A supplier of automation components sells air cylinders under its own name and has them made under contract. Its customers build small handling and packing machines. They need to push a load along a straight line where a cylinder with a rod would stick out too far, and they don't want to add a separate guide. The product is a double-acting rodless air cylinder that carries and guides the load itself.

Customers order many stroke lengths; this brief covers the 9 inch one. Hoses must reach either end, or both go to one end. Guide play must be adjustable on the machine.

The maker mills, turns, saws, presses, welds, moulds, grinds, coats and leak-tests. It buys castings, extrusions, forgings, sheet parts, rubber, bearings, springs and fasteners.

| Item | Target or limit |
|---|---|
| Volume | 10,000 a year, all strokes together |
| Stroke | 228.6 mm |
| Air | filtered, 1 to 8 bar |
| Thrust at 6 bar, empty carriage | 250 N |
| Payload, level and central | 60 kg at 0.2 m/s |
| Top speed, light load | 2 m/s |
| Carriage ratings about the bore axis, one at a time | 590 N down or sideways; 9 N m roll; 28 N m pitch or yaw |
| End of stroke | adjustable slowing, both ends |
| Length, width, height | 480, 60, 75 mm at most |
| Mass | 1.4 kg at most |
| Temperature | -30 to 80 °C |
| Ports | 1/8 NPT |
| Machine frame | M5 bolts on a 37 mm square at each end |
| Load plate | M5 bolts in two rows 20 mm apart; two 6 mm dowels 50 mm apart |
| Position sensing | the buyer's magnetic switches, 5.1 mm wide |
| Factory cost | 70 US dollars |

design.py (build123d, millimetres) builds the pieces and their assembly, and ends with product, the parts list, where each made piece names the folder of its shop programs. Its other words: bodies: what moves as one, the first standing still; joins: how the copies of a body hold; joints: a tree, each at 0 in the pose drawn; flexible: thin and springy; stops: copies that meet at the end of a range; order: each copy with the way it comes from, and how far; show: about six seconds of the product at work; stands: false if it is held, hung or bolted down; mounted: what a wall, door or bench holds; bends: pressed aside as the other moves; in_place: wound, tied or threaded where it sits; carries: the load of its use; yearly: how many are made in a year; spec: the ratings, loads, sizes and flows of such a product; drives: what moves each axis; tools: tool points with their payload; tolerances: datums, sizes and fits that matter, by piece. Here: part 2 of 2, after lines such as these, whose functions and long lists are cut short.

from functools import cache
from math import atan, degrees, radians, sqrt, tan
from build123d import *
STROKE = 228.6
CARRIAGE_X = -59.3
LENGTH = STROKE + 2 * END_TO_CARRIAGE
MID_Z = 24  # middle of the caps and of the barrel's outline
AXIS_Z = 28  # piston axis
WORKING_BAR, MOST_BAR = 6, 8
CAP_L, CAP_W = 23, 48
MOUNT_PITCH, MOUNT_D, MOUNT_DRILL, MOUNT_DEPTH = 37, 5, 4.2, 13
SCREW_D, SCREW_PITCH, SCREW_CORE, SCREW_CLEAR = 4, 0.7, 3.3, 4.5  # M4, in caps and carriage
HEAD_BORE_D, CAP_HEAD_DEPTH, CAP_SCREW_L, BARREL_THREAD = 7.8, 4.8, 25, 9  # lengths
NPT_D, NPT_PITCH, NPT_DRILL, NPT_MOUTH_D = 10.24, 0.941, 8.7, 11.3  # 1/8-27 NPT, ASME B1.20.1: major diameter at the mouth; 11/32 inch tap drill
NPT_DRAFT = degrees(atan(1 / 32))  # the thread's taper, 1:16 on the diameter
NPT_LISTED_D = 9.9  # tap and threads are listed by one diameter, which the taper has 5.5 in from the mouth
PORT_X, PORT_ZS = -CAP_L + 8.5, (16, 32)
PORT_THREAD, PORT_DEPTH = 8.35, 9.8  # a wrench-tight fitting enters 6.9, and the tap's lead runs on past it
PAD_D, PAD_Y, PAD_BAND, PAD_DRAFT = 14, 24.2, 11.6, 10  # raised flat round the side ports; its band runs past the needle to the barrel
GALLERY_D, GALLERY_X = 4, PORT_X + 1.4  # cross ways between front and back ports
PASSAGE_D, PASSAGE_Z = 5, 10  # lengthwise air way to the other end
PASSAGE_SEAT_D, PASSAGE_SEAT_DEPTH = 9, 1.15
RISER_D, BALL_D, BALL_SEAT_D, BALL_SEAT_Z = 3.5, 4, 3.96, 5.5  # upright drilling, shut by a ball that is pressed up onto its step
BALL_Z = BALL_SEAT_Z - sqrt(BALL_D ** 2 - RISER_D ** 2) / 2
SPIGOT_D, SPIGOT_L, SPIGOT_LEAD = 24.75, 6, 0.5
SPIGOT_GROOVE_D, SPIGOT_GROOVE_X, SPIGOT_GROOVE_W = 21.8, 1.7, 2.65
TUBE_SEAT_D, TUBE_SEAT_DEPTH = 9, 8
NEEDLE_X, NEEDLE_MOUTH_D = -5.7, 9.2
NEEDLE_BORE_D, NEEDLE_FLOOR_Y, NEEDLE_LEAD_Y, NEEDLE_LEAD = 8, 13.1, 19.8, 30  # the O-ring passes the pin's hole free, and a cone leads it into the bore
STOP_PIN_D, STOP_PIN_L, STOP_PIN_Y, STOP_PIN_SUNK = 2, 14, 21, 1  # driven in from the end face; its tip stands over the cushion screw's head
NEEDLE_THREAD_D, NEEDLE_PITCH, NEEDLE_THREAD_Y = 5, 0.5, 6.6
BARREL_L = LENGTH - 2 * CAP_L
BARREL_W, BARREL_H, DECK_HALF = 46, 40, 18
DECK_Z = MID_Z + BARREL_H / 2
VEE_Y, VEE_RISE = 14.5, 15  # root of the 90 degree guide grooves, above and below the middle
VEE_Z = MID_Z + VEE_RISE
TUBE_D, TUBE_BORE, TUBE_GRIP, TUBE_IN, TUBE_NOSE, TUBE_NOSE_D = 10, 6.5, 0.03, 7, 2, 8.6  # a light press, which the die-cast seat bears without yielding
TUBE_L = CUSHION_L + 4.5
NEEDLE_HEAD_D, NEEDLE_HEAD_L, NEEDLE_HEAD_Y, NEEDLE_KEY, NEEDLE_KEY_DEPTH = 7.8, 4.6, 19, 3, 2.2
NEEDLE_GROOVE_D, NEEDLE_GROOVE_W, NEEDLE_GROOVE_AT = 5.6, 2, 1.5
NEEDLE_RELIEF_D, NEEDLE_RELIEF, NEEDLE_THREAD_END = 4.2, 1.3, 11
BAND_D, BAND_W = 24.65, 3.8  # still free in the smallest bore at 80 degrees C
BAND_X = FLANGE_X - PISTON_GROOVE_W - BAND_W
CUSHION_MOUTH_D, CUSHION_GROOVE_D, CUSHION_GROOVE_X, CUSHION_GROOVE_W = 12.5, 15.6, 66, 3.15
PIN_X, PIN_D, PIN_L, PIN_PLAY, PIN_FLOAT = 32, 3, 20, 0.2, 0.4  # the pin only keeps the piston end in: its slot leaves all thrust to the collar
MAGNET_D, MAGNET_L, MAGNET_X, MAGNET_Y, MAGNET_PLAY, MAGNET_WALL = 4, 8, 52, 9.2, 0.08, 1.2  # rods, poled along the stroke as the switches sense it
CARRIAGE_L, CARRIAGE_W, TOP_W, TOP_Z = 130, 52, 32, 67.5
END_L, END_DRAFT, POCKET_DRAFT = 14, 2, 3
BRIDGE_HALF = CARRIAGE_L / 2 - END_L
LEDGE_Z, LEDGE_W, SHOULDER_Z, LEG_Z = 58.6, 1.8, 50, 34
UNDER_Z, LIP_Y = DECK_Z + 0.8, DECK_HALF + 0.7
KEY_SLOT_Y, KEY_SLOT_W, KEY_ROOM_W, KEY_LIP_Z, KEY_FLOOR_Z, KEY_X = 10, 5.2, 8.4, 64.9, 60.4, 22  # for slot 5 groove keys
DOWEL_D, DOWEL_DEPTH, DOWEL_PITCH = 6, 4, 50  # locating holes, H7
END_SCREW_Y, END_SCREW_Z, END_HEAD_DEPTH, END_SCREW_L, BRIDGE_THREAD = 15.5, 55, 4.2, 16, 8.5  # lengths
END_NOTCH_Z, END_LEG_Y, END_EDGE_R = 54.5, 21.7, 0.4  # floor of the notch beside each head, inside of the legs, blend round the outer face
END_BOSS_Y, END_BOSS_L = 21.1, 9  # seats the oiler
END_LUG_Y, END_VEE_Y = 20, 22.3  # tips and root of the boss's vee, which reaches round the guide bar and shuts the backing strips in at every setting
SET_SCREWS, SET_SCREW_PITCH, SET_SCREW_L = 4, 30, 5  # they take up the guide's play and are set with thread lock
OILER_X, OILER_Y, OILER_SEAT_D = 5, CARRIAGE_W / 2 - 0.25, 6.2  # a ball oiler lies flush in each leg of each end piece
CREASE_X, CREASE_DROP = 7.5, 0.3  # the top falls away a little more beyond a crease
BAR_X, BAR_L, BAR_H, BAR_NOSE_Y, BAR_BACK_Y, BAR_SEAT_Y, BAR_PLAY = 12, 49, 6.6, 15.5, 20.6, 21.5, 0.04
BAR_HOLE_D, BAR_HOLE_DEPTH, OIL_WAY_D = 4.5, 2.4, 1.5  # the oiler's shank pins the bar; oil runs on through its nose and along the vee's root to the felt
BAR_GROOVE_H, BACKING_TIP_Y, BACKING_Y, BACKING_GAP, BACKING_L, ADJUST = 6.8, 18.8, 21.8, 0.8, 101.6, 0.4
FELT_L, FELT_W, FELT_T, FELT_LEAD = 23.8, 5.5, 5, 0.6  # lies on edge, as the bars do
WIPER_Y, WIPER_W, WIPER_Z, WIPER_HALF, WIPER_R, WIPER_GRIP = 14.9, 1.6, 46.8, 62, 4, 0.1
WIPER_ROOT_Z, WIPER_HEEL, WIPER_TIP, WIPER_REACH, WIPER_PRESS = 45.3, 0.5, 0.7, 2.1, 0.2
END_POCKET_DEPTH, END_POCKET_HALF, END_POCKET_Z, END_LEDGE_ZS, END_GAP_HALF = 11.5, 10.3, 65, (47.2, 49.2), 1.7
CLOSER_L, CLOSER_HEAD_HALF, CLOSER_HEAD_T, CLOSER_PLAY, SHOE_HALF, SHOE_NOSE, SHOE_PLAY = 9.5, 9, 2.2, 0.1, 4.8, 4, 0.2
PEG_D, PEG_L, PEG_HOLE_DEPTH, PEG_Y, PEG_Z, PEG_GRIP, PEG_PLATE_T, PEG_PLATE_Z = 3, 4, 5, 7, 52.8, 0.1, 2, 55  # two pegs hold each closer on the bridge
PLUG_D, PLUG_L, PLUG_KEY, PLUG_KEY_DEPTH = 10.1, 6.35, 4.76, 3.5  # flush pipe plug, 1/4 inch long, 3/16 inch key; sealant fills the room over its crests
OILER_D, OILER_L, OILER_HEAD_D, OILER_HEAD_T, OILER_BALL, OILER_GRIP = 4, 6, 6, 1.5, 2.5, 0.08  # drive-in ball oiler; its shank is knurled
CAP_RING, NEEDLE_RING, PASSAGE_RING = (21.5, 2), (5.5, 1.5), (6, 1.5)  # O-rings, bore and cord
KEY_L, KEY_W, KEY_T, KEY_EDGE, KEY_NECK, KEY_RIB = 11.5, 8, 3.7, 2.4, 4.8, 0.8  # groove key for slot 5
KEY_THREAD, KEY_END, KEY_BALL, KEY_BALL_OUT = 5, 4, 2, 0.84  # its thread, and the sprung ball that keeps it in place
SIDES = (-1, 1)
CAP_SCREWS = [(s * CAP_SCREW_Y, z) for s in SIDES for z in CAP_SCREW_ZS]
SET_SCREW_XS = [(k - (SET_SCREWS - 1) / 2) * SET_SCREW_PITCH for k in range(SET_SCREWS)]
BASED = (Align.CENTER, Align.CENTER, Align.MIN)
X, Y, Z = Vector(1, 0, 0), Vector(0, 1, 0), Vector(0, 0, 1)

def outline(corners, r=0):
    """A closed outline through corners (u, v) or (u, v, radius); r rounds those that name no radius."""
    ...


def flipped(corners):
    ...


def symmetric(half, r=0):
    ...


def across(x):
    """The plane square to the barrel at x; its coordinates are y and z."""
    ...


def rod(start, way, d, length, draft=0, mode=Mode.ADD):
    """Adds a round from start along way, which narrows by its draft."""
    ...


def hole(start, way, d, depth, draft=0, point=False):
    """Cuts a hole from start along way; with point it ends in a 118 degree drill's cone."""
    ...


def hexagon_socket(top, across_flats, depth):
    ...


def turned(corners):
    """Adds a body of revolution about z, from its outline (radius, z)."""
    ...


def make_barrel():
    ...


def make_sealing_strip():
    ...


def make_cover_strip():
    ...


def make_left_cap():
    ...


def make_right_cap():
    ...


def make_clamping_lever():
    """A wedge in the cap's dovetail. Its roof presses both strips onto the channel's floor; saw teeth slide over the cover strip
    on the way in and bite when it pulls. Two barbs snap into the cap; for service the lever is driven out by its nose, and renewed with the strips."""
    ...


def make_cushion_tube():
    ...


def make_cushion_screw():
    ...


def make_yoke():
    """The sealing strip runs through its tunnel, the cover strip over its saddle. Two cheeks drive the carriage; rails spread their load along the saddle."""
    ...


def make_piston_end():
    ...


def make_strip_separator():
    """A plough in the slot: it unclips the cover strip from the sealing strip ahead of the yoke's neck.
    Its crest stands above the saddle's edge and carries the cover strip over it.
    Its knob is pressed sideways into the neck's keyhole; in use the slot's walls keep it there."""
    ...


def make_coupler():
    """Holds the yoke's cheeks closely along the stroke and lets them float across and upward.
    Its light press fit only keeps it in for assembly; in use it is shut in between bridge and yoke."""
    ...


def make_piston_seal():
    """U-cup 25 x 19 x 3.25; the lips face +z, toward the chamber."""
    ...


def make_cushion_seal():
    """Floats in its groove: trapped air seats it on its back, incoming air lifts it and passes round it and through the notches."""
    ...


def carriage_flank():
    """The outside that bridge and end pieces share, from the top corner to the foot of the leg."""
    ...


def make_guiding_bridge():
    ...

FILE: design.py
def end_piece_shell():
    """The outside of a carriage end piece; x = 0 lies on the bridge."""
    leg, notch = END_LEG_Y, VEE_Z + BAR_GROOVE_H / 2 + 0.1
    fall = tan(radians(END_DRAFT))
    ridge, slope = TOP_Z - CREASE_X * fall, fall + CREASE_DROP / (END_L - CREASE_X)
    with BuildPart() as shell:
        extrude(across(0) * symmetric([*carriage_flank(), (leg, LEG_Z, 1), (leg, notch, 0.4), (LIP_Y, notch, 1), (LIP_Y, UNDER_Z, 0.4)]), END_L, taper=END_DRAFT)
        vee = [(y, VEE_Z + s * (END_VEE_Y - y)) for y, s in ((END_LUG_Y, 1), (END_BOSS_Y, 1), (END_BOSS_Y, -1), (END_LUG_Y, -1))]
        boss = [(END_LUG_Y, VEE_Z - BAR_GROOVE_H / 2, 0.6), (leg + 1.5, VEE_Z - BAR_GROOVE_H / 2), (leg + 1.5, notch + 1), (END_LUG_Y, notch + 1), *vee]
        for corners in (boss, flipped(boss)):
            extrude(across(0) * outline(corners), END_BOSS_L, taper=END_DRAFT)
        crease = [(0, ridge + CREASE_X * slope), (2 * END_L, ridge - (2 * END_L - CREASE_X) * slope), (2 * END_L, TOP_Z + 1), (0, TOP_Z + 1)]
        extrude(Plane.XZ * outline(crease), TOP_W, both=True, mode=Mode.SUBTRACT)
        fillet(shell.faces().sort_by(Axis.X)[-1].edges(), END_EDGE_R)
    return shell.part


def end_piece_pocket():
    low, high = END_LEDGE_ZS
    wall = WIPER_Y + 0.45
    section = symmetric([(DECK_HALF, DECK_Z - 1), (DECK_HALF, UNDER_Z - 0.1), (wall, WIPER_ROOT_Z + 0.6), (wall, low, 0.8),
                         (END_GAP_HALF, low, 0.4), (END_GAP_HALF, high, 0.4), (END_POCKET_HALF, high, 1), (END_POCKET_HALF, END_POCKET_Z, 1.5)])
    with BuildPart() as pocket:
        extrude(across(0) * section, END_POCKET_DEPTH, taper=POCKET_DRAFT)
    return pocket.part


def end_piece_body():
    with BuildPart() as body:
        add(end_piece_shell())
        add(end_piece_pocket(), mode=Mode.SUBTRACT)
        for s in SIDES:
            hole((END_L, s * END_SCREW_Y, END_SCREW_Z), -X, HEAD_BORE_D, END_HEAD_DEPTH, END_DRAFT)
            notch = [(END_SCREW_Y, END_NOTCH_Z), (CARRIAGE_W, END_NOTCH_Z), (CARRIAGE_W, TOP_Z), (END_SCREW_Y + TOP_Z - END_NOTCH_Z, TOP_Z)]
            extrude(across(END_L) * outline(notch if s > 0 else flipped(notch)), -END_HEAD_DEPTH, taper=END_DRAFT, mode=Mode.SUBTRACT)
            hole((END_L - END_HEAD_DEPTH, s * END_SCREW_Y, END_SCREW_Z), -X, SCREW_CLEAR + 0.5, END_L - END_HEAD_DEPTH, END_DRAFT)
    return body.part


def make_carriage_end_piece():
    with BuildPart() as end:
        add(end_piece_body())
        for s in SIDES:
            seat = (OILER_X, s * (OILER_Y - OILER_HEAD_T), VEE_Z)
            hole(seat, s * Y, OILER_SEAT_D, 2 * OILER_HEAD_T)
            hole(seat, -s * Y, OILER_D, OILER_L)
    return end.part


def make_strip_closer():
    """Pressed into the bridge's end by two pegs; the end piece's ledges then slide under its head. Its shoe holds the cover strip down
    while the crest of the piston's ramp presses the sealing strip up onto it. The wiper is stretched round its plate."""
    low, high = END_LEDGE_ZS[0] - CLOSER_PLAY, END_LEDGE_ZS[1] + CLOSER_PLAY
    plate, web, sole = WIPER_Y - WIPER_W, END_GAP_HALF - CLOSER_PLAY, DECK_Z + SHOE_PLAY
    section = symmetric([(plate, UNDER_Z), (plate, low), (web, low, 0.4), (web, high, 0.4), (CLOSER_HEAD_HALF, high), (CLOSER_HEAD_HALF, high + CLOSER_HEAD_T)])
    with BuildPart() as closer:
        extrude(across(0) * section, CLOSER_L, taper=POCKET_DRAFT)
        with BuildSketch(Plane.XY):
            RectangleRounded(2 * CLOSER_L, 2 * plate + 0.1, WIPER_R - WIPER_W + 0.2)
        extrude(amount=TOP_Z, mode=Mode.INTERSECT)
        heel = across(0) * symmetric([(SHOE_HALF, sole), (SHOE_HALF, low - 0.2)])
        loft([heel, across(-SHOE_NOSE) * symmetric([(SHOE_HALF - 0.2, sole + 1), (SHOE_HALF - 0.2, low - 0.4)])], ruled=True)
        loft([heel, across(CLOSER_L) * symmetric([(SHOE_HALF - 0.5, sole + 0.1), (SHOE_HALF - 0.5, low - 1)])], ruled=True)
        extrude(across(0) * symmetric([(CLOSER_HEAD_HALF, high + 1), (CLOSER_HEAD_HALF, PEG_PLATE_Z, 1.5)]), PEG_PLATE_T, taper=POCKET_DRAFT)
        for s in SIDES:
            rod((0, s * PEG_Y, PEG_Z), -X, PEG_D + PEG_GRIP, PEG_L - 1)
            rod((1 - PEG_L, s * PEG_Y, PEG_Z), -X, PEG_D + PEG_GRIP, 1, 20)
    return closer.part


def wiper_loop(z, inset):
    with BuildSketch(Plane.XY.offset(z), mode=Mode.PRIVATE) as shape:
        RectangleRounded(2 * (WIPER_HALF - inset), 2 * (WIPER_Y - inset), WIPER_R - inset)
    return shape.sketch


def make_wiper():
    """A closed loop round the lifted cover strip, held by its grip in the bridge's grooves. The underside of its lip rises
    at 21 degrees behind the scraping edge, so that only this edge lies on the deck."""
    edge = DECK_Z - WIPER_PRESS
    run = (WIPER_REACH + WIPER_HEEL) / (UNDER_Z - edge)
    with BuildPart() as wiper:
        loft([wiper_loop(edge - 0.1, -WIPER_REACH), wiper_loop(edge + WIPER_TIP, -WIPER_REACH), wiper_loop(WIPER_ROOT_Z, 0), wiper_loop(WIPER_Z, 0)], ruled=True)
        loft([wiper_loop(edge - 0.2, -WIPER_REACH - 0.2 * run), wiper_loop(UNDER_Z, WIPER_HEEL)], ruled=True, mode=Mode.SUBTRACT)
        extrude(wiper_loop(edge, WIPER_W), WIPER_Z - edge, mode=Mode.SUBTRACT)
    return wiper.part


def guide_bar_section():
    """About the guide groove's middle, the nose toward -y."""
    root = VEE_Y + BAR_PLAY
    half = [(BAR_NOSE_Y, BAR_NOSE_Y - root), (root + BAR_H / 2, BAR_H / 2), (BAR_SEAT_Y - BAR_H / 2, BAR_H / 2), (BAR_BACK_Y, BAR_SEAT_Y - BAR_BACK_Y)]
    return outline(half + [(c[0], -c[1], *c[2:]) for c in reversed(half)])


def make_guide_bar():
    with BuildPart() as bar:
        extrude(across(BAR_X) * guide_bar_section(), BAR_L)
        hole((BRIDGE_HALF + OILER_X, BAR_BACK_Y, 0), -Y, BAR_HOLE_D, BAR_HOLE_DEPTH, point=True)
        hole((BRIDGE_HALF + OILER_X, BAR_BACK_Y, 0), -Y, OIL_WAY_D, BAR_BACK_Y - BAR_NOSE_Y)
    return bar.part


def backing_strip_section():
    """One half of the front seat, about the guide groove's middle: a wedge between the bar's back and the groove's wall."""
    wall, inner = BAR_GROOVE_H / 2, BACKING_GAP / 2
    return outline([(BACKING_TIP_Y, BAR_SEAT_Y - BACKING_TIP_Y), (BAR_SEAT_Y - inner, inner), (BACKING_Y, inner), (BACKING_Y, wall, 0.4), (BACKING_TIP_Y, wall)])


def make_backing_strip():
    with BuildPart() as strip:
        extrude(across(0) * backing_strip_section(), BACKING_L / 2, both=True)
    return strip.part


def felt_corners():
    """Both ends taper, so that it slides into its channel."""
    half = [(FELT_L / 2 - 4 * FELT_LEAD, -FELT_W / 2), (FELT_L / 2, FELT_LEAD - FELT_W / 2, 0.5), (FELT_L / 2, FELT_W / 2 - FELT_LEAD, 0.5), (FELT_L / 2 - 4 * FELT_LEAD, FELT_W / 2)]
    return half + flipped(half)


def make_felt():
    with BuildPart() as felt:
        extrude(outline(felt_corners()), FELT_T / 2, both=True)
    return felt.part


# ---------------------------------------------------------------- standard parts
def cap_screw(length):
    """ISO 4762 M4."""
    r = SCREW_D / 2
    with BuildPart() as screw:
        turned([(0, -length), (r - 0.45, -length), (r, -length + 0.45), (r, 0), (3.5, 0), (3.5, 3.6), (3.15, 4), (0, 4)])
        hexagon_socket(4, 3, 2.2)
    return screw.part


def make_cap_screw():
    return cap_screw(CAP_SCREW_L)


def make_end_piece_screw():
    return cap_screw(END_SCREW_L)


def make_guide_set_screw():
    """ISO 4026 M4."""
    r = SCREW_D / 2
    with BuildPart() as screw:
        turned([(0, -SET_SCREW_L), (r - 0.45, -SET_SCREW_L), (r, -SET_SCREW_L + 0.45), (r, -0.3), (r - 0.3, 0), (0, 0)])
        hexagon_socket(0, 2, 1.6)
    return screw.part


def make_oiler():
    """Drive-in ball oiler; its head stands on z = 0, and the ball's spring is left out."""
    shank, head, way = (OILER_D + OILER_GRIP) / 2, OILER_HEAD_D / 2, 1
    with BuildPart() as oiler:
        turned([(way, -OILER_L), (shank - 0.3, -OILER_L), (shank, 0.6 - OILER_L), (shank, 0), (head, 0), (head, OILER_HEAD_T, 0.4), (2 * way, OILER_HEAD_T), (way, OILER_HEAD_T - 0.5)])
        with Locations((0, 0, OILER_HEAD_T - OILER_BALL / 2 - 0.1)):
            Sphere(OILER_BALL / 2)
    return oiler.part


def make_port_plug():
    with BuildPart() as plug:
        rod((0, 0, 0), -Z, PLUG_D, PLUG_L, NPT_DRAFT)
        tip, top = plug.edges().filter_by(GeomType.CIRCLE).sort_by(Axis.Z)
        chamfer(tip, 0.8)
        chamfer(top, 0.3)
        hexagon_socket(0, PLUG_KEY, PLUG_KEY_DEPTH)
    return plug.part


def o_ring(bore, cord):
    with BuildPart() as ring:
        Torus((bore + cord) / 2, cord / 2)
    return ring.part


def make_cap_o_ring():
    return o_ring(*CAP_RING)


def make_needle_o_ring():
    return o_ring(*NEEDLE_RING)


def make_passage_o_ring():
    return o_ring(*PASSAGE_RING)


def make_sealing_ball():
    with BuildPart() as ball:
        Sphere(BALL_D / 2)
    return ball.part


def make_magnet():
    with BuildPart() as magnet:
        Cylinder(MAGNET_D / 2, MAGNET_L, align=BASED)
        chamfer(magnet.edges().filter_by(GeomType.CIRCLE), 0.15)
    return magnet.part


def spring_pin(d, length):
    """ISO 8752, from z = 0 down."""
    wall = d / 5
    with BuildPart() as pin:
        with Locations((0, 0, -length / 2)):
            Cylinder(d / 2, length)
            chamfer(pin.edges().filter_by(GeomType.CIRCLE), wall, wall / 2)
            Cylinder(d / 2 - wall, length, mode=Mode.SUBTRACT)
        with Locations((-d / 2, 0, -length / 2)):
            Box(d, 0.6 * wall, length, mode=Mode.SUBTRACT)
    return pin.part


def make_piston_pin():
    return spring_pin(PIN_D, PIN_L)


def make_stop_pin():
    return spring_pin(STOP_PIN_D, STOP_PIN_L)


def make_groove_key():
    """M5 slot nut; its shoulders lie on z = 0, and a sprung ball presses on the slot's floor."""
    section = symmetric([(KEY_W / 2 - KEY_T + KEY_EDGE, -KEY_T), (KEY_W / 2, -KEY_EDGE), (KEY_W / 2, 0), (KEY_NECK / 2, 0), (KEY_NECK / 2, KEY_RIB)])
    with BuildPart() as key:
        extrude(across(-KEY_END) * section, KEY_L)
        with Locations((KEY_L - KEY_END - KEY_BALL / 2 - 0.6, 0, KEY_BALL / 2 - KEY_T - KEY_BALL_OUT)):
            Sphere(KEY_BALL / 2)
        Cylinder(KEY_THREAD / 2, 4 * KEY_T, mode=Mode.SUBTRACT)
    return key.part


# ---------------------------------------------------------------- assembly
def facing(point, way):
    """A place at point whose z runs along way."""
    return Plane(point, x_dir=Y if abs(way.X) else X, z_dir=way).location


CARRIAGE = Pos(CARRIAGE_X, 0, 0)
LEFT_CAP, RIGHT_CAP = Pos(-BARREL_L / 2, 0, 0), Pos(BARREL_L / 2, 0, 0) * Rot(0, 0, 180)
CAPS = [(LEFT_CAP, -1), (RIGHT_CAP, 1)]  # each with the side, in its own coordinates, that faces the front
ENDS = [CARRIAGE * Rot(0, 0, 180), CARRIAGE]  # the left and the right half of what moves
AT_BRIDGE_END = Pos(BRIDGE_HALF, 0, 0)
BAR_PLACES = [end * Pos(0, 0, VEE_Z) * Rot(turn, 0, 0) for end in ENDS for turn in (0, 180)]


def plug_places(front):
    """All ports of a cap are plugged but the upper one in front."""
    sides = [facing((PORT_X, s * (PAD_Y + 0.1), z), s * Y) for s, z in ((front, PORT_ZS[0]), (-front, PORT_ZS[0]), (-front, PORT_ZS[1]))]
    return [*sides, facing((-CAP_L, 0, AXIS_Z), -X)]


def on_needle(front, y):
    return facing((NEEDLE_X, front * y, MID_Z), front * Y)


if __name__ == "__main__":
    lever, tube, needle, stop_pin = make_clamping_lever(), make_cushion_tube(), make_cushion_screw(), make_stop_pin()
    cap_ring, needle_ring, passage_ring = make_cap_o_ring(), make_needle_o_ring(), make_passage_o_ring()
    long_screw, plug, ball = make_cap_screw(), make_port_plug(), make_sealing_ball()
    piston_end, piston_seal, cushion_seal = make_piston_end(), make_piston_seal(), make_cushion_seal()
    separator, pin, magnet = make_strip_separator(), make_piston_pin(), make_magnet()
    end_piece, closer, bar, felt, key = make_carriage_end_piece(), make_strip_closer(), make_guide_bar(), make_felt(), make_groove_key()
    end_screw, set_screw, oiler, backing = make_end_piece_screw(), make_guide_set_screw(), make_oiler(), make_backing_strip()
    assembly = Compound(children=[
        Location() * make_barrel(),  # Barrel-1
        LEFT_CAP * make_left_cap(),  # Left cap-1
        RIGHT_CAP * make_right_cap(),  # Right cap-1
        Location() * make_sealing_strip(),  # Sealing strip-1
        Location() * make_cover_strip(),  # Cover strip-1
        *[cap * lever for cap, _ in CAPS],  # Clamping lever
        *[cap * facing((CAP_HEAD_DEPTH - CAP_L, y, z), -X) * long_screw for cap, _ in CAPS for y, z in CAP_SCREWS],  # Cap screw
        *[cap * place * plug for cap, front in CAPS for place in plug_places(front)],  # Port plug
        *[cap * Pos(GALLERY_X, 0, BALL_Z) * ball for cap, _ in CAPS],  # Sealing ball
        *[cap * facing((SPIGOT_L, 0, AXIS_Z), X) * tube for cap, _ in CAPS],  # Cushion tube
        *[cap * on_needle(front, NEEDLE_HEAD_Y) * needle for cap, front in CAPS],  # Cushion screw
        *[cap * on_needle(front, NEEDLE_HEAD_Y - NEEDLE_GROOVE_AT - NEEDLE_GROOVE_W / 2) * needle_ring for cap, front in CAPS],  # Needle O-ring
        *[cap * facing((STOP_PIN_SUNK - CAP_L, front * STOP_PIN_Y, MID_Z), -X) * Rot(0, 0, 90) * stop_pin for cap, front in CAPS],  # Stop pin
        *[cap * facing((SPIGOT_GROOVE_X + SPIGOT_GROOVE_W / 2, 0, AXIS_Z), X) * cap_ring for cap, _ in CAPS],  # Cap O-ring
        *[cap * facing((-PASSAGE_SEAT_DEPTH / 2, 0, PASSAGE_Z), X) * passage_ring for cap, _ in CAPS],  # Passage O-ring
        CARRIAGE * make_yoke(),  # Yoke-1
        *[end * piston_end for end in ENDS],  # Piston end
        *[end * facing((BAND_X + BAND_W, 0, AXIS_Z), X) * piston_seal for end in ENDS],  # Piston seal
        *[end * facing((CUSHION_GROOVE_X, 0, AXIS_Z), X) * cushion_seal for end in ENDS],  # Cushion seal
        *[end * facing((MAGNET_X - MAGNET_L / 2, s * MAGNET_Y, AXIS_Z), X) * magnet for end in ENDS for s in SIDES],  # Magnet
        *[end * facing((PIN_X, PIN_L / 2, AXIS_Z), Y) * pin for end in ENDS],  # Piston pin
        *[end * separator for end in ENDS],  # Strip separator
        CARRIAGE * make_coupler(),  # Coupler-1
        CARRIAGE * make_guiding_bridge(),  # Guiding bridge-1
        CARRIAGE * make_wiper(),  # Wiper-1
        *[end * AT_BRIDGE_END * end_piece for end in ENDS],  # Carriage end piece
        *[end * AT_BRIDGE_END * closer for end in ENDS],  # Strip closer
        *[end * AT_BRIDGE_END * facing((END_L - END_HEAD_DEPTH, s * END_SCREW_Y, END_SCREW_Z), X) * end_screw for end in ENDS for s in SIDES],  # End piece screw
        *[place * bar for place in BAR_PLACES],  # Guide bar
        *[end * AT_BRIDGE_END * facing((OILER_X, s * (OILER_Y - OILER_HEAD_T), VEE_Z), s * Y) * oiler for end in ENDS for s in (1, -1)],  # Oiler
        *[CARRIAGE * Pos(0, s * (VEE_Y + BAR_SEAT_Y) / 2, VEE_Z) * Rot(s * 45, 0, 0) * felt for s in SIDES],  # Felt
        *[CARRIAGE * Pos(0, 0, VEE_Z) * turn * backing for turn in (Rot(180, 0, 0), Rot(0, 0, 180))],  # Backing strip
        *[CARRIAGE * facing((x, -BACKING_Y - SET_SCREW_L, VEE_Z), -Y) * set_screw for x in SET_SCREW_XS],  # Guide set screw
        *[end * Pos(KEY_X, s * KEY_SLOT_Y, KEY_LIP_Z) * key for end in ENDS for s in SIDES],  # Groove key
    ])


# ---------------------------------------------------------------- product
def copies(piece, count):
    return [f"{piece}-{k + 1}" for k in range(count)]


def made(name, material, finish, **more):
    return {name: {"folder": name.lower().replace(" ", "_"), "material": material, "finish": finish, **more}}


def thread(male, d, pitch, start, way, length):
    return {"male": male, "d": d, "pitch": pitch, "from": list(start), "to": list(Vector(start) + way * length)}


def cap_threads(front):
    mouths = [((-CAP_L, 0, AXIS_Z), X)] + [((PORT_X, s * PAD_Y, z), -s * Y) for s in SIDES for z in PORT_ZS]
    needle = thread(False, NEEDLE_THREAD_D, NEEDLE_PITCH, (NEEDLE_X, front * NEEDLE_FLOOR_Y, MID_Z), -front * Y, NEEDLE_FLOOR_Y - NEEDLE_THREAD_Y)
    return [needle] + [thread(False, NPT_LISTED_D, NPT_PITCH, at, way, PORT_THREAD) for at, way in mouths]


def put(names, way, travel):
    return {"put": [names] if isinstance(names, str) else names, "from": list(way), "travel": travel}


def cap_steps(k, cap, out):
    """The left (k = 1) or right (k = 2) cap with its fittings; out points away from the barrel."""
    front, *back, end = copies("Port plug", 8)[4 * k - 4:4 * k]
    needle = [{"put": [f"Cushion screw-{k}"]}, put(f"Needle O-ring-{k}", Y, 20)]
    return [{"group": f"needle {k}", "steps": needle},
            {"group": f"cap {k}", "steps": [
                {"put": [cap]}, put(f"Sealing ball-{k}", -Z, 10), put(f"Cushion tube-{k}", -out, 15), put(f"@needle {k}", -Y, 25), put(f"Stop pin-{k}", out, 20),
                put(front, -Y, 12), put(back, Y, 12), put(end, out, 12), put(f"Cap O-ring-{k}", -out, 45), put(f"Passage O-ring-{k}", -out, 12)]}]


def piston_steps(k, out):
    return {"group": f"piston end {k}", "steps": [
        {"put": [f"Piston end-{k}"]}, put(f"Cushion seal-{k}", out, 10), put(f"Piston seal-{k}", out, 12),
        put(f"Magnet-{2 * k - 1}", -out.X * Y, 8), put(f"Magnet-{2 * k}", out.X * Y, 8)]}

MOVING = {"Yoke": 1, "Piston end": 2, "Piston seal": 2, "Cushion seal": 2, "Magnet": 4, "Piston pin": 2, "Strip separator": 2, "Coupler": 1, "Guiding bridge": 1, "Wiper": 1,
          "Carriage end piece": 2, "Strip closer": 2, "End piece screw": 4, "Guide bar": 4, "Oiler": 4, "Felt": 2, "Backing strip": 2, "Guide set screw": 4, "Groove key": 4}
CAP_NAMES = {1: "Left cap-1", 2: "Right cap-1"}
LEFT_END, RIGHT_END = -STROKE / 2 - CARRIAGE_X, STROKE / 2 - CARRIAGE_X
THRUST_PER_BAR = 49.1  # newtons, on 491 mm2
# Of 294 N at 6 bar the greased seals and strips take about 25, the piston's bands 10, and the wiper and the guide's preload 9; the empty carriage starts under 1 bar.
# A load takes a further 0.14 of its weight in the oiled vees: 83 N for 60 kg.
THRUST = 250  # newtons at 6 bar, at the empty carriage
GUIDE_DOWN = 750  # newtons; 60 kg take 589, which leaves a share for the pitch as they stop
GUIDE_SIDE = 590  # newtons; or 9 N m of roll, or 28 N m of pitch or yaw, about the piston axis. All shares, with the one down, add up to 1 at most
ANODISED, DIE_CAST = "#d9d6d4 anodised aluminium", "#96969a cast aluminium"

product = {
    "name": "Rodless pneumatic cylinder, 25 mm bore, 9 inch stroke, external plain guide",
    "yearly": 10000,  # of this bore and guide, in all strokes
    "pieces": {
        **made("Barrel", "aluminium 6063-T6", ANODISED),
        **made("Left cap", "aluminium A380", DIE_CAST, threads=cap_threads(-1)),
        **made("Right cap", "aluminium A380", DIE_CAST, threads=cap_threads(1)),
        **made("Clamping lever", "PA6", "#cc2036 plastic"),
        **made("Cushion tube", "aluminium 6061-T6", "aluminium"),
        **made("Cushion screw", "brass C360", "brass", threads=[thread(True, NEEDLE_THREAD_D, NEEDLE_PITCH, (0, 0, -NEEDLE_THREAD_END), Z, NEEDLE_THREAD_END - NEEDLE_HEAD_L - NEEDLE_RELIEF)]),
        **made("Yoke", "aluminium 6063-T6", ANODISED),
        **made("Piston end", "acetal (POM)", "#e8e2c8 plastic", set=True),
        **made("Strip separator", "acetal (POM)", "#e8e2c8 plastic"),
        **made("Coupler", "acetal (POM)", "black plastic"),
        **made("Guiding bridge", "aluminium 6063-T6", ANODISED),
        **made("Carriage end piece", "aluminium A380", DIE_CAST),
        **made("Strip closer", "acetal (POM)", "dark grey plastic"),
        **made("Wiper", "TPU", "black rubber"),
        **made("Guide bar", "HDPE", "white plastic"),  # UHMW polyethylene
        **made("Backing strip", "aluminium 6061-T6", "aluminium"),
        **made("Felt", "felt", "#cdb98c felt"),
        # Both strips are extrusions that come on reels and are cut to length at assembly.
        "Sealing strip": {"bought": "polyurethane sealing strip profile for 25 mm rodless cylinders, by the metre", "material": "TPU", "finish": "#8c8478 rubber", "grams": 6.5},
        "Cover strip": {"bought": "polyamide cover strip profile 10 mm for rodless cylinders, by the metre", "material": "PA12", "finish": "#d22a40 plastic", "grams": 4.5, "flexible": True},
        "Piston seal": {"bought": "pneumatic piston seal, U-cup 25 x 19 x 3.25, polyurethane", "material": "TPU", "finish": "#2f6fb0 rubber", "grams": 0.6},
        "Cushion seal": {"bought": "pneumatic cushion seal 10 x 15 x 2.8, floating, NBR", "material": "rubber NBR", "finish": "black rubber", "grams": 0.3},
        "Cap O-ring": {"bought": "ORING %gx%g" % CAP_RING, "material": "rubber NBR"},
        "Needle O-ring": {"bought": "ORING %gx%g" % NEEDLE_RING, "material": "rubber NBR"},
        "Passage O-ring": {"bought": "ORING %gx%g" % PASSAGE_RING, "material": "rubber NBR"},
        "Port plug": {"bought": "flush pipe plug 1/8-27 NPT, hexagon socket 3/16, with thread sealant", "material": "mild steel S235", "finish": "zinc steel", "grams": 3.3,
                      "threads": [thread(True, NPT_LISTED_D, NPT_PITCH, (0, 0, 0), -Z, PLUG_L)]},
        "Sealing ball": {"bought": f"BALL {BALL_D}"},
        "Magnet": {"bought": f"MAGNET {MAGNET_D}x{MAGNET_L}"},
        "Piston pin": {"bought": f"slotted spring pin ISO 8752 {PIN_D} x {PIN_L}, heavy duty, 6.32 kN", "material": "spring steel", "finish": "oiled spring steel", "grams": 0.7},
        "Stop pin": {"bought": f"slotted spring pin ISO 8752 {STOP_PIN_D} x {STOP_PIN_L}, heavy duty, 2.82 kN", "material": "spring steel", "finish": "zinc steel", "grams": 0.2},
        "Cap screw": {"bought": f"ISO4762 M4x{CAP_SCREW_L}", "finish": "zinc steel"},
        "End piece screw": {"bought": f"ISO4762 M4x{END_SCREW_L}", "finish": "zinc steel"},
        "Oiler": {"bought": f"flush drive-in ball oiler, knurled shank {OILER_D} x {OILER_L}, head {OILER_HEAD_D}, steel", "material": "free-cutting steel 11SMnPb30", "finish": "zinc steel", "grams": 0.7},
        "Guide set screw": {"bought": f"ISO4026 M4x{SET_SCREW_L}", "finish": "zinc steel"},
        "Groove key": {"bought": "T-slot nut for profile, slot 5, M5, drop-in with ball, steel", "material": "mild steel S235", "finish": "zinc steel", "grams": 2.2,
                       "threads": [thread(False, KEY_THREAD, 0.8, (0, 0, KEY_RIB), -Z, KEY_RIB + KEY_T)]},
    },
    # Settings stand fixed: cushion screws (shut 0.6 further in, open 1 further out at the stop pin, held by their O-rings),
    # guide set screws (0.4 out to 0.8 in) and groove keys (slid along their slots, held by sprung balls)
    "bodies": {"frame": ["Barrel-1"], "carriage": [name for piece, count in MOVING.items() for name in copies(piece, count)]},
    "joins": [
        *[[f"{piece}-{k}", cap, "press"] for k, cap in CAP_NAMES.items() for piece in ("Cushion tube", "Sealing ball", "Stop pin")],
        *[[f"Clamping lever-{k}", cap, "snap"] for k, cap in CAP_NAMES.items()],
        *[[name, "Yoke-1", "press"] for name in copies("Piston pin", 2) + copies("Strip separator", 2)],
        *[[f"Piston end-{k // 2 + 1}", name, "stake"] for k, name in enumerate(copies("Magnet", 4))],
        *[[name, f"Carriage end piece-{k // 2 + 1}", "press"] for k, name in enumerate(copies("Oiler", 4))],
        *[[name, "Guiding bridge-1", "press"] for name in ["Coupler-1", *copies("Strip closer", 2)]],
        ["Cover strip-1", "Sealing strip-1", "snap"],
        # Each lever wedges both strips onto its cap
        *[["Sealing strip-1", cap, "clamp"] for cap in CAP_NAMES.values()],
    ],
    "joints": [{"name": "stroke", "type": "slide", "on": "frame", "moves": "carriage", "at": [CARRIAGE_X, 0, AXIS_Z], "axis": [1, 0, 0], "range": [LEFT_END, RIGHT_END]}],
    "stops": [{"joint": "stroke", "at": LEFT_END, "between": ["Piston end-1", "Left cap-1"]}, {"joint": "stroke", "at": RIGHT_END, "between": ["Piston end-2", "Right cap-1"]}],
    "bends": [*[["Sealing strip-1", name] for piece in ("Yoke", "Strip separator", "Piston end", "Piston seal", "Cushion seal") for name in copies(piece, MOVING[piece])],
              *[["Cover strip-1", name] for piece in ("Yoke", "Strip separator", "Strip closer", "Carriage end piece") for name in copies(piece, MOVING[piece])]],
    # Supply: filtered air at 1 to 8 bar from the machine's 5/2 valve, to the two open ports. There are no electrics.
    # rated and peak are pressure times area, before friction. The top speed is for light loads; the full 60 kg go at 200 mm/s.
    "drives": [{"joint": "stroke", "by": ["Barrel-1", "Piston end-1"], "rated": int(THRUST_PER_BAR * WORKING_BAR), "peak": round(THRUST_PER_BAR * MOST_BAR), "speed": 2000}],
    "tools": [{"on": "Guiding bridge-1", "at": [CARRIAGE_X, 0, TOP_Z], "payload_kg": 60}],
    "carries": [{"on": ["Guiding bridge-1"], "newtons": GUIDE_DOWN}],
    "stands": False,
    "mounted": list(CAP_NAMES.values()),
    "order": [
        *cap_steps(1, CAP_NAMES[1], -X), *cap_steps(2, CAP_NAMES[2], X), piston_steps(1, -X), piston_steps(2, X),
        {"group": "piston", "steps": [
            {"put": ["Yoke-1"]}, put(copies("Strip separator", 2), -Y, 15),
            put("@piston end 1", -X, 30), put("@piston end 2", X, 30), put(copies("Piston pin", 2), -Y, 25)]},
        {"group": "bridge", "steps": [
            {"put": ["Guiding bridge-1"]}, put("Coupler-1", -Z, 30), put(["Groove key-1", "Groove key-2"], -X, 45), put(["Groove key-3", "Groove key-4"], X, 45),
            put("Strip closer-1", -X, 15), put("Strip closer-2", X, 15), put("Wiper-1", -Z, 20)]},
        {"put": ["Barrel-1"]},
        # The sealing strip is really drawn through the yoke first and goes into the bore with the piston
        put("@piston", -X, 220),
        {"put": ["Sealing strip-1"], "in_place": "threaded"},
        {"put": ["Cover strip-1"], "in_place": "threaded"},
        put("@bridge", Z, 40),
        put("Backing strip-1", -X, 190),
        put(copies("Felt", 2), -X, 160),
        put(["Guide bar-1", "Guide bar-2"], -X, 130), put(["Guide bar-3", "Guide bar-4"], X, 250),
        put("Backing strip-2", -X, 190),
        put("Carriage end piece-1", -X, 90), put("Carriage end piece-2", X, 210),
        put(["End piece screw-1", "End piece screw-2"], -X, 25), put(["End piece screw-3", "End piece screw-4"], X, 25),
        put(["Oiler-1", "Oiler-4"], -Y, 10), put(["Oiler-2", "Oiler-3"], Y, 10),
        put("@cap 1", -X, 50), put(copies("Cap screw", 8)[:4], -X, 40),
        put("@cap 2", X, 50), put(copies("Cap screw", 8)[4:], X, 40),
        put("Clamping lever-1", -X, 30), put("Clamping lever-2", X, 30),
        put(copies("Guide set screw", 4), -Y, 8),
    ],
    "show": [{"move": {"stroke": LEFT_END}, "seconds": 0.8}, {"move": {"stroke": RIGHT_END}, "seconds": 1.8},
             {"move": {"stroke": LEFT_END}, "seconds": 1.8}, {"move": {"stroke": 0}, "seconds": 1}],
    "tolerances": {"Guiding bridge": {"general": "ISO 2768-mK", "datums": [[0, 0, TOP_Z], [-DOWEL_PITCH / 2, 0, TOP_Z - DOWEL_DEPTH / 2]],
                                      "features": [{"at": [s * DOWEL_PITCH / 2, 0, TOP_Z - DOWEL_DEPTH / 2], "size": "H7", "position": 0.1} for s in SIDES]},
                   "Cushion tube": {"features": [{"at": [(TUBE_SEAT_D + TUBE_GRIP) / 2, 0, -TUBE_IN / 2], "size": "js7"}]},
                   **{cap: {"features": [{"at": [SPIGOT_L / 2, 0, AXIS_Z], "size": "H7"}]} for cap in ("Left cap", "Right cap")}},
    "spec": {
        "size": [LENGTH, CARRIAGE_W, TOP_Z], "grams": 1365, "celsius": [-30, 80],
        "mates": [[cap, "NPT 1/8"] for cap in CAP_NAMES.values()] + [[cap, f"holes {MOUNT_PITCH}"] for cap in CAP_NAMES.values()],
        "flows": [{"of": "air", "bar": MOST_BAR, "bore": GALLERY_D, "in": [end * (BARREL_L / 2 - PORT_X), 3 - PAD_Y, PORT_ZS[1]],
                   "out": [end * (BARREL_L / 2 - SPIGOT_L - TUBE_L - 3), 0, AXIS_Z]} for end in SIDES],
        "work": [{"drive": "stroke", "by": "fluid", "out": "stroke", "travel": STROKE, "newtons": THRUST, "rated": int(THRUST_PER_BAR * WORKING_BAR)}],
        "loads": [{"in": "Barrel-1", "bar": MOST_BAR}, {"on": "Guiding bridge-1", "newtons": round(THRUST_PER_BAR * MOST_BAR), "way": [-1, 0, 0], "at": [CARRIAGE_X, 0, TOP_Z]},
                  {"on": "Guiding bridge-1", "newtons": GUIDE_SIDE, "way": [0, 1, 0], "at": [CARRIAGE_X, 0, TOP_Z]}],
    },
}
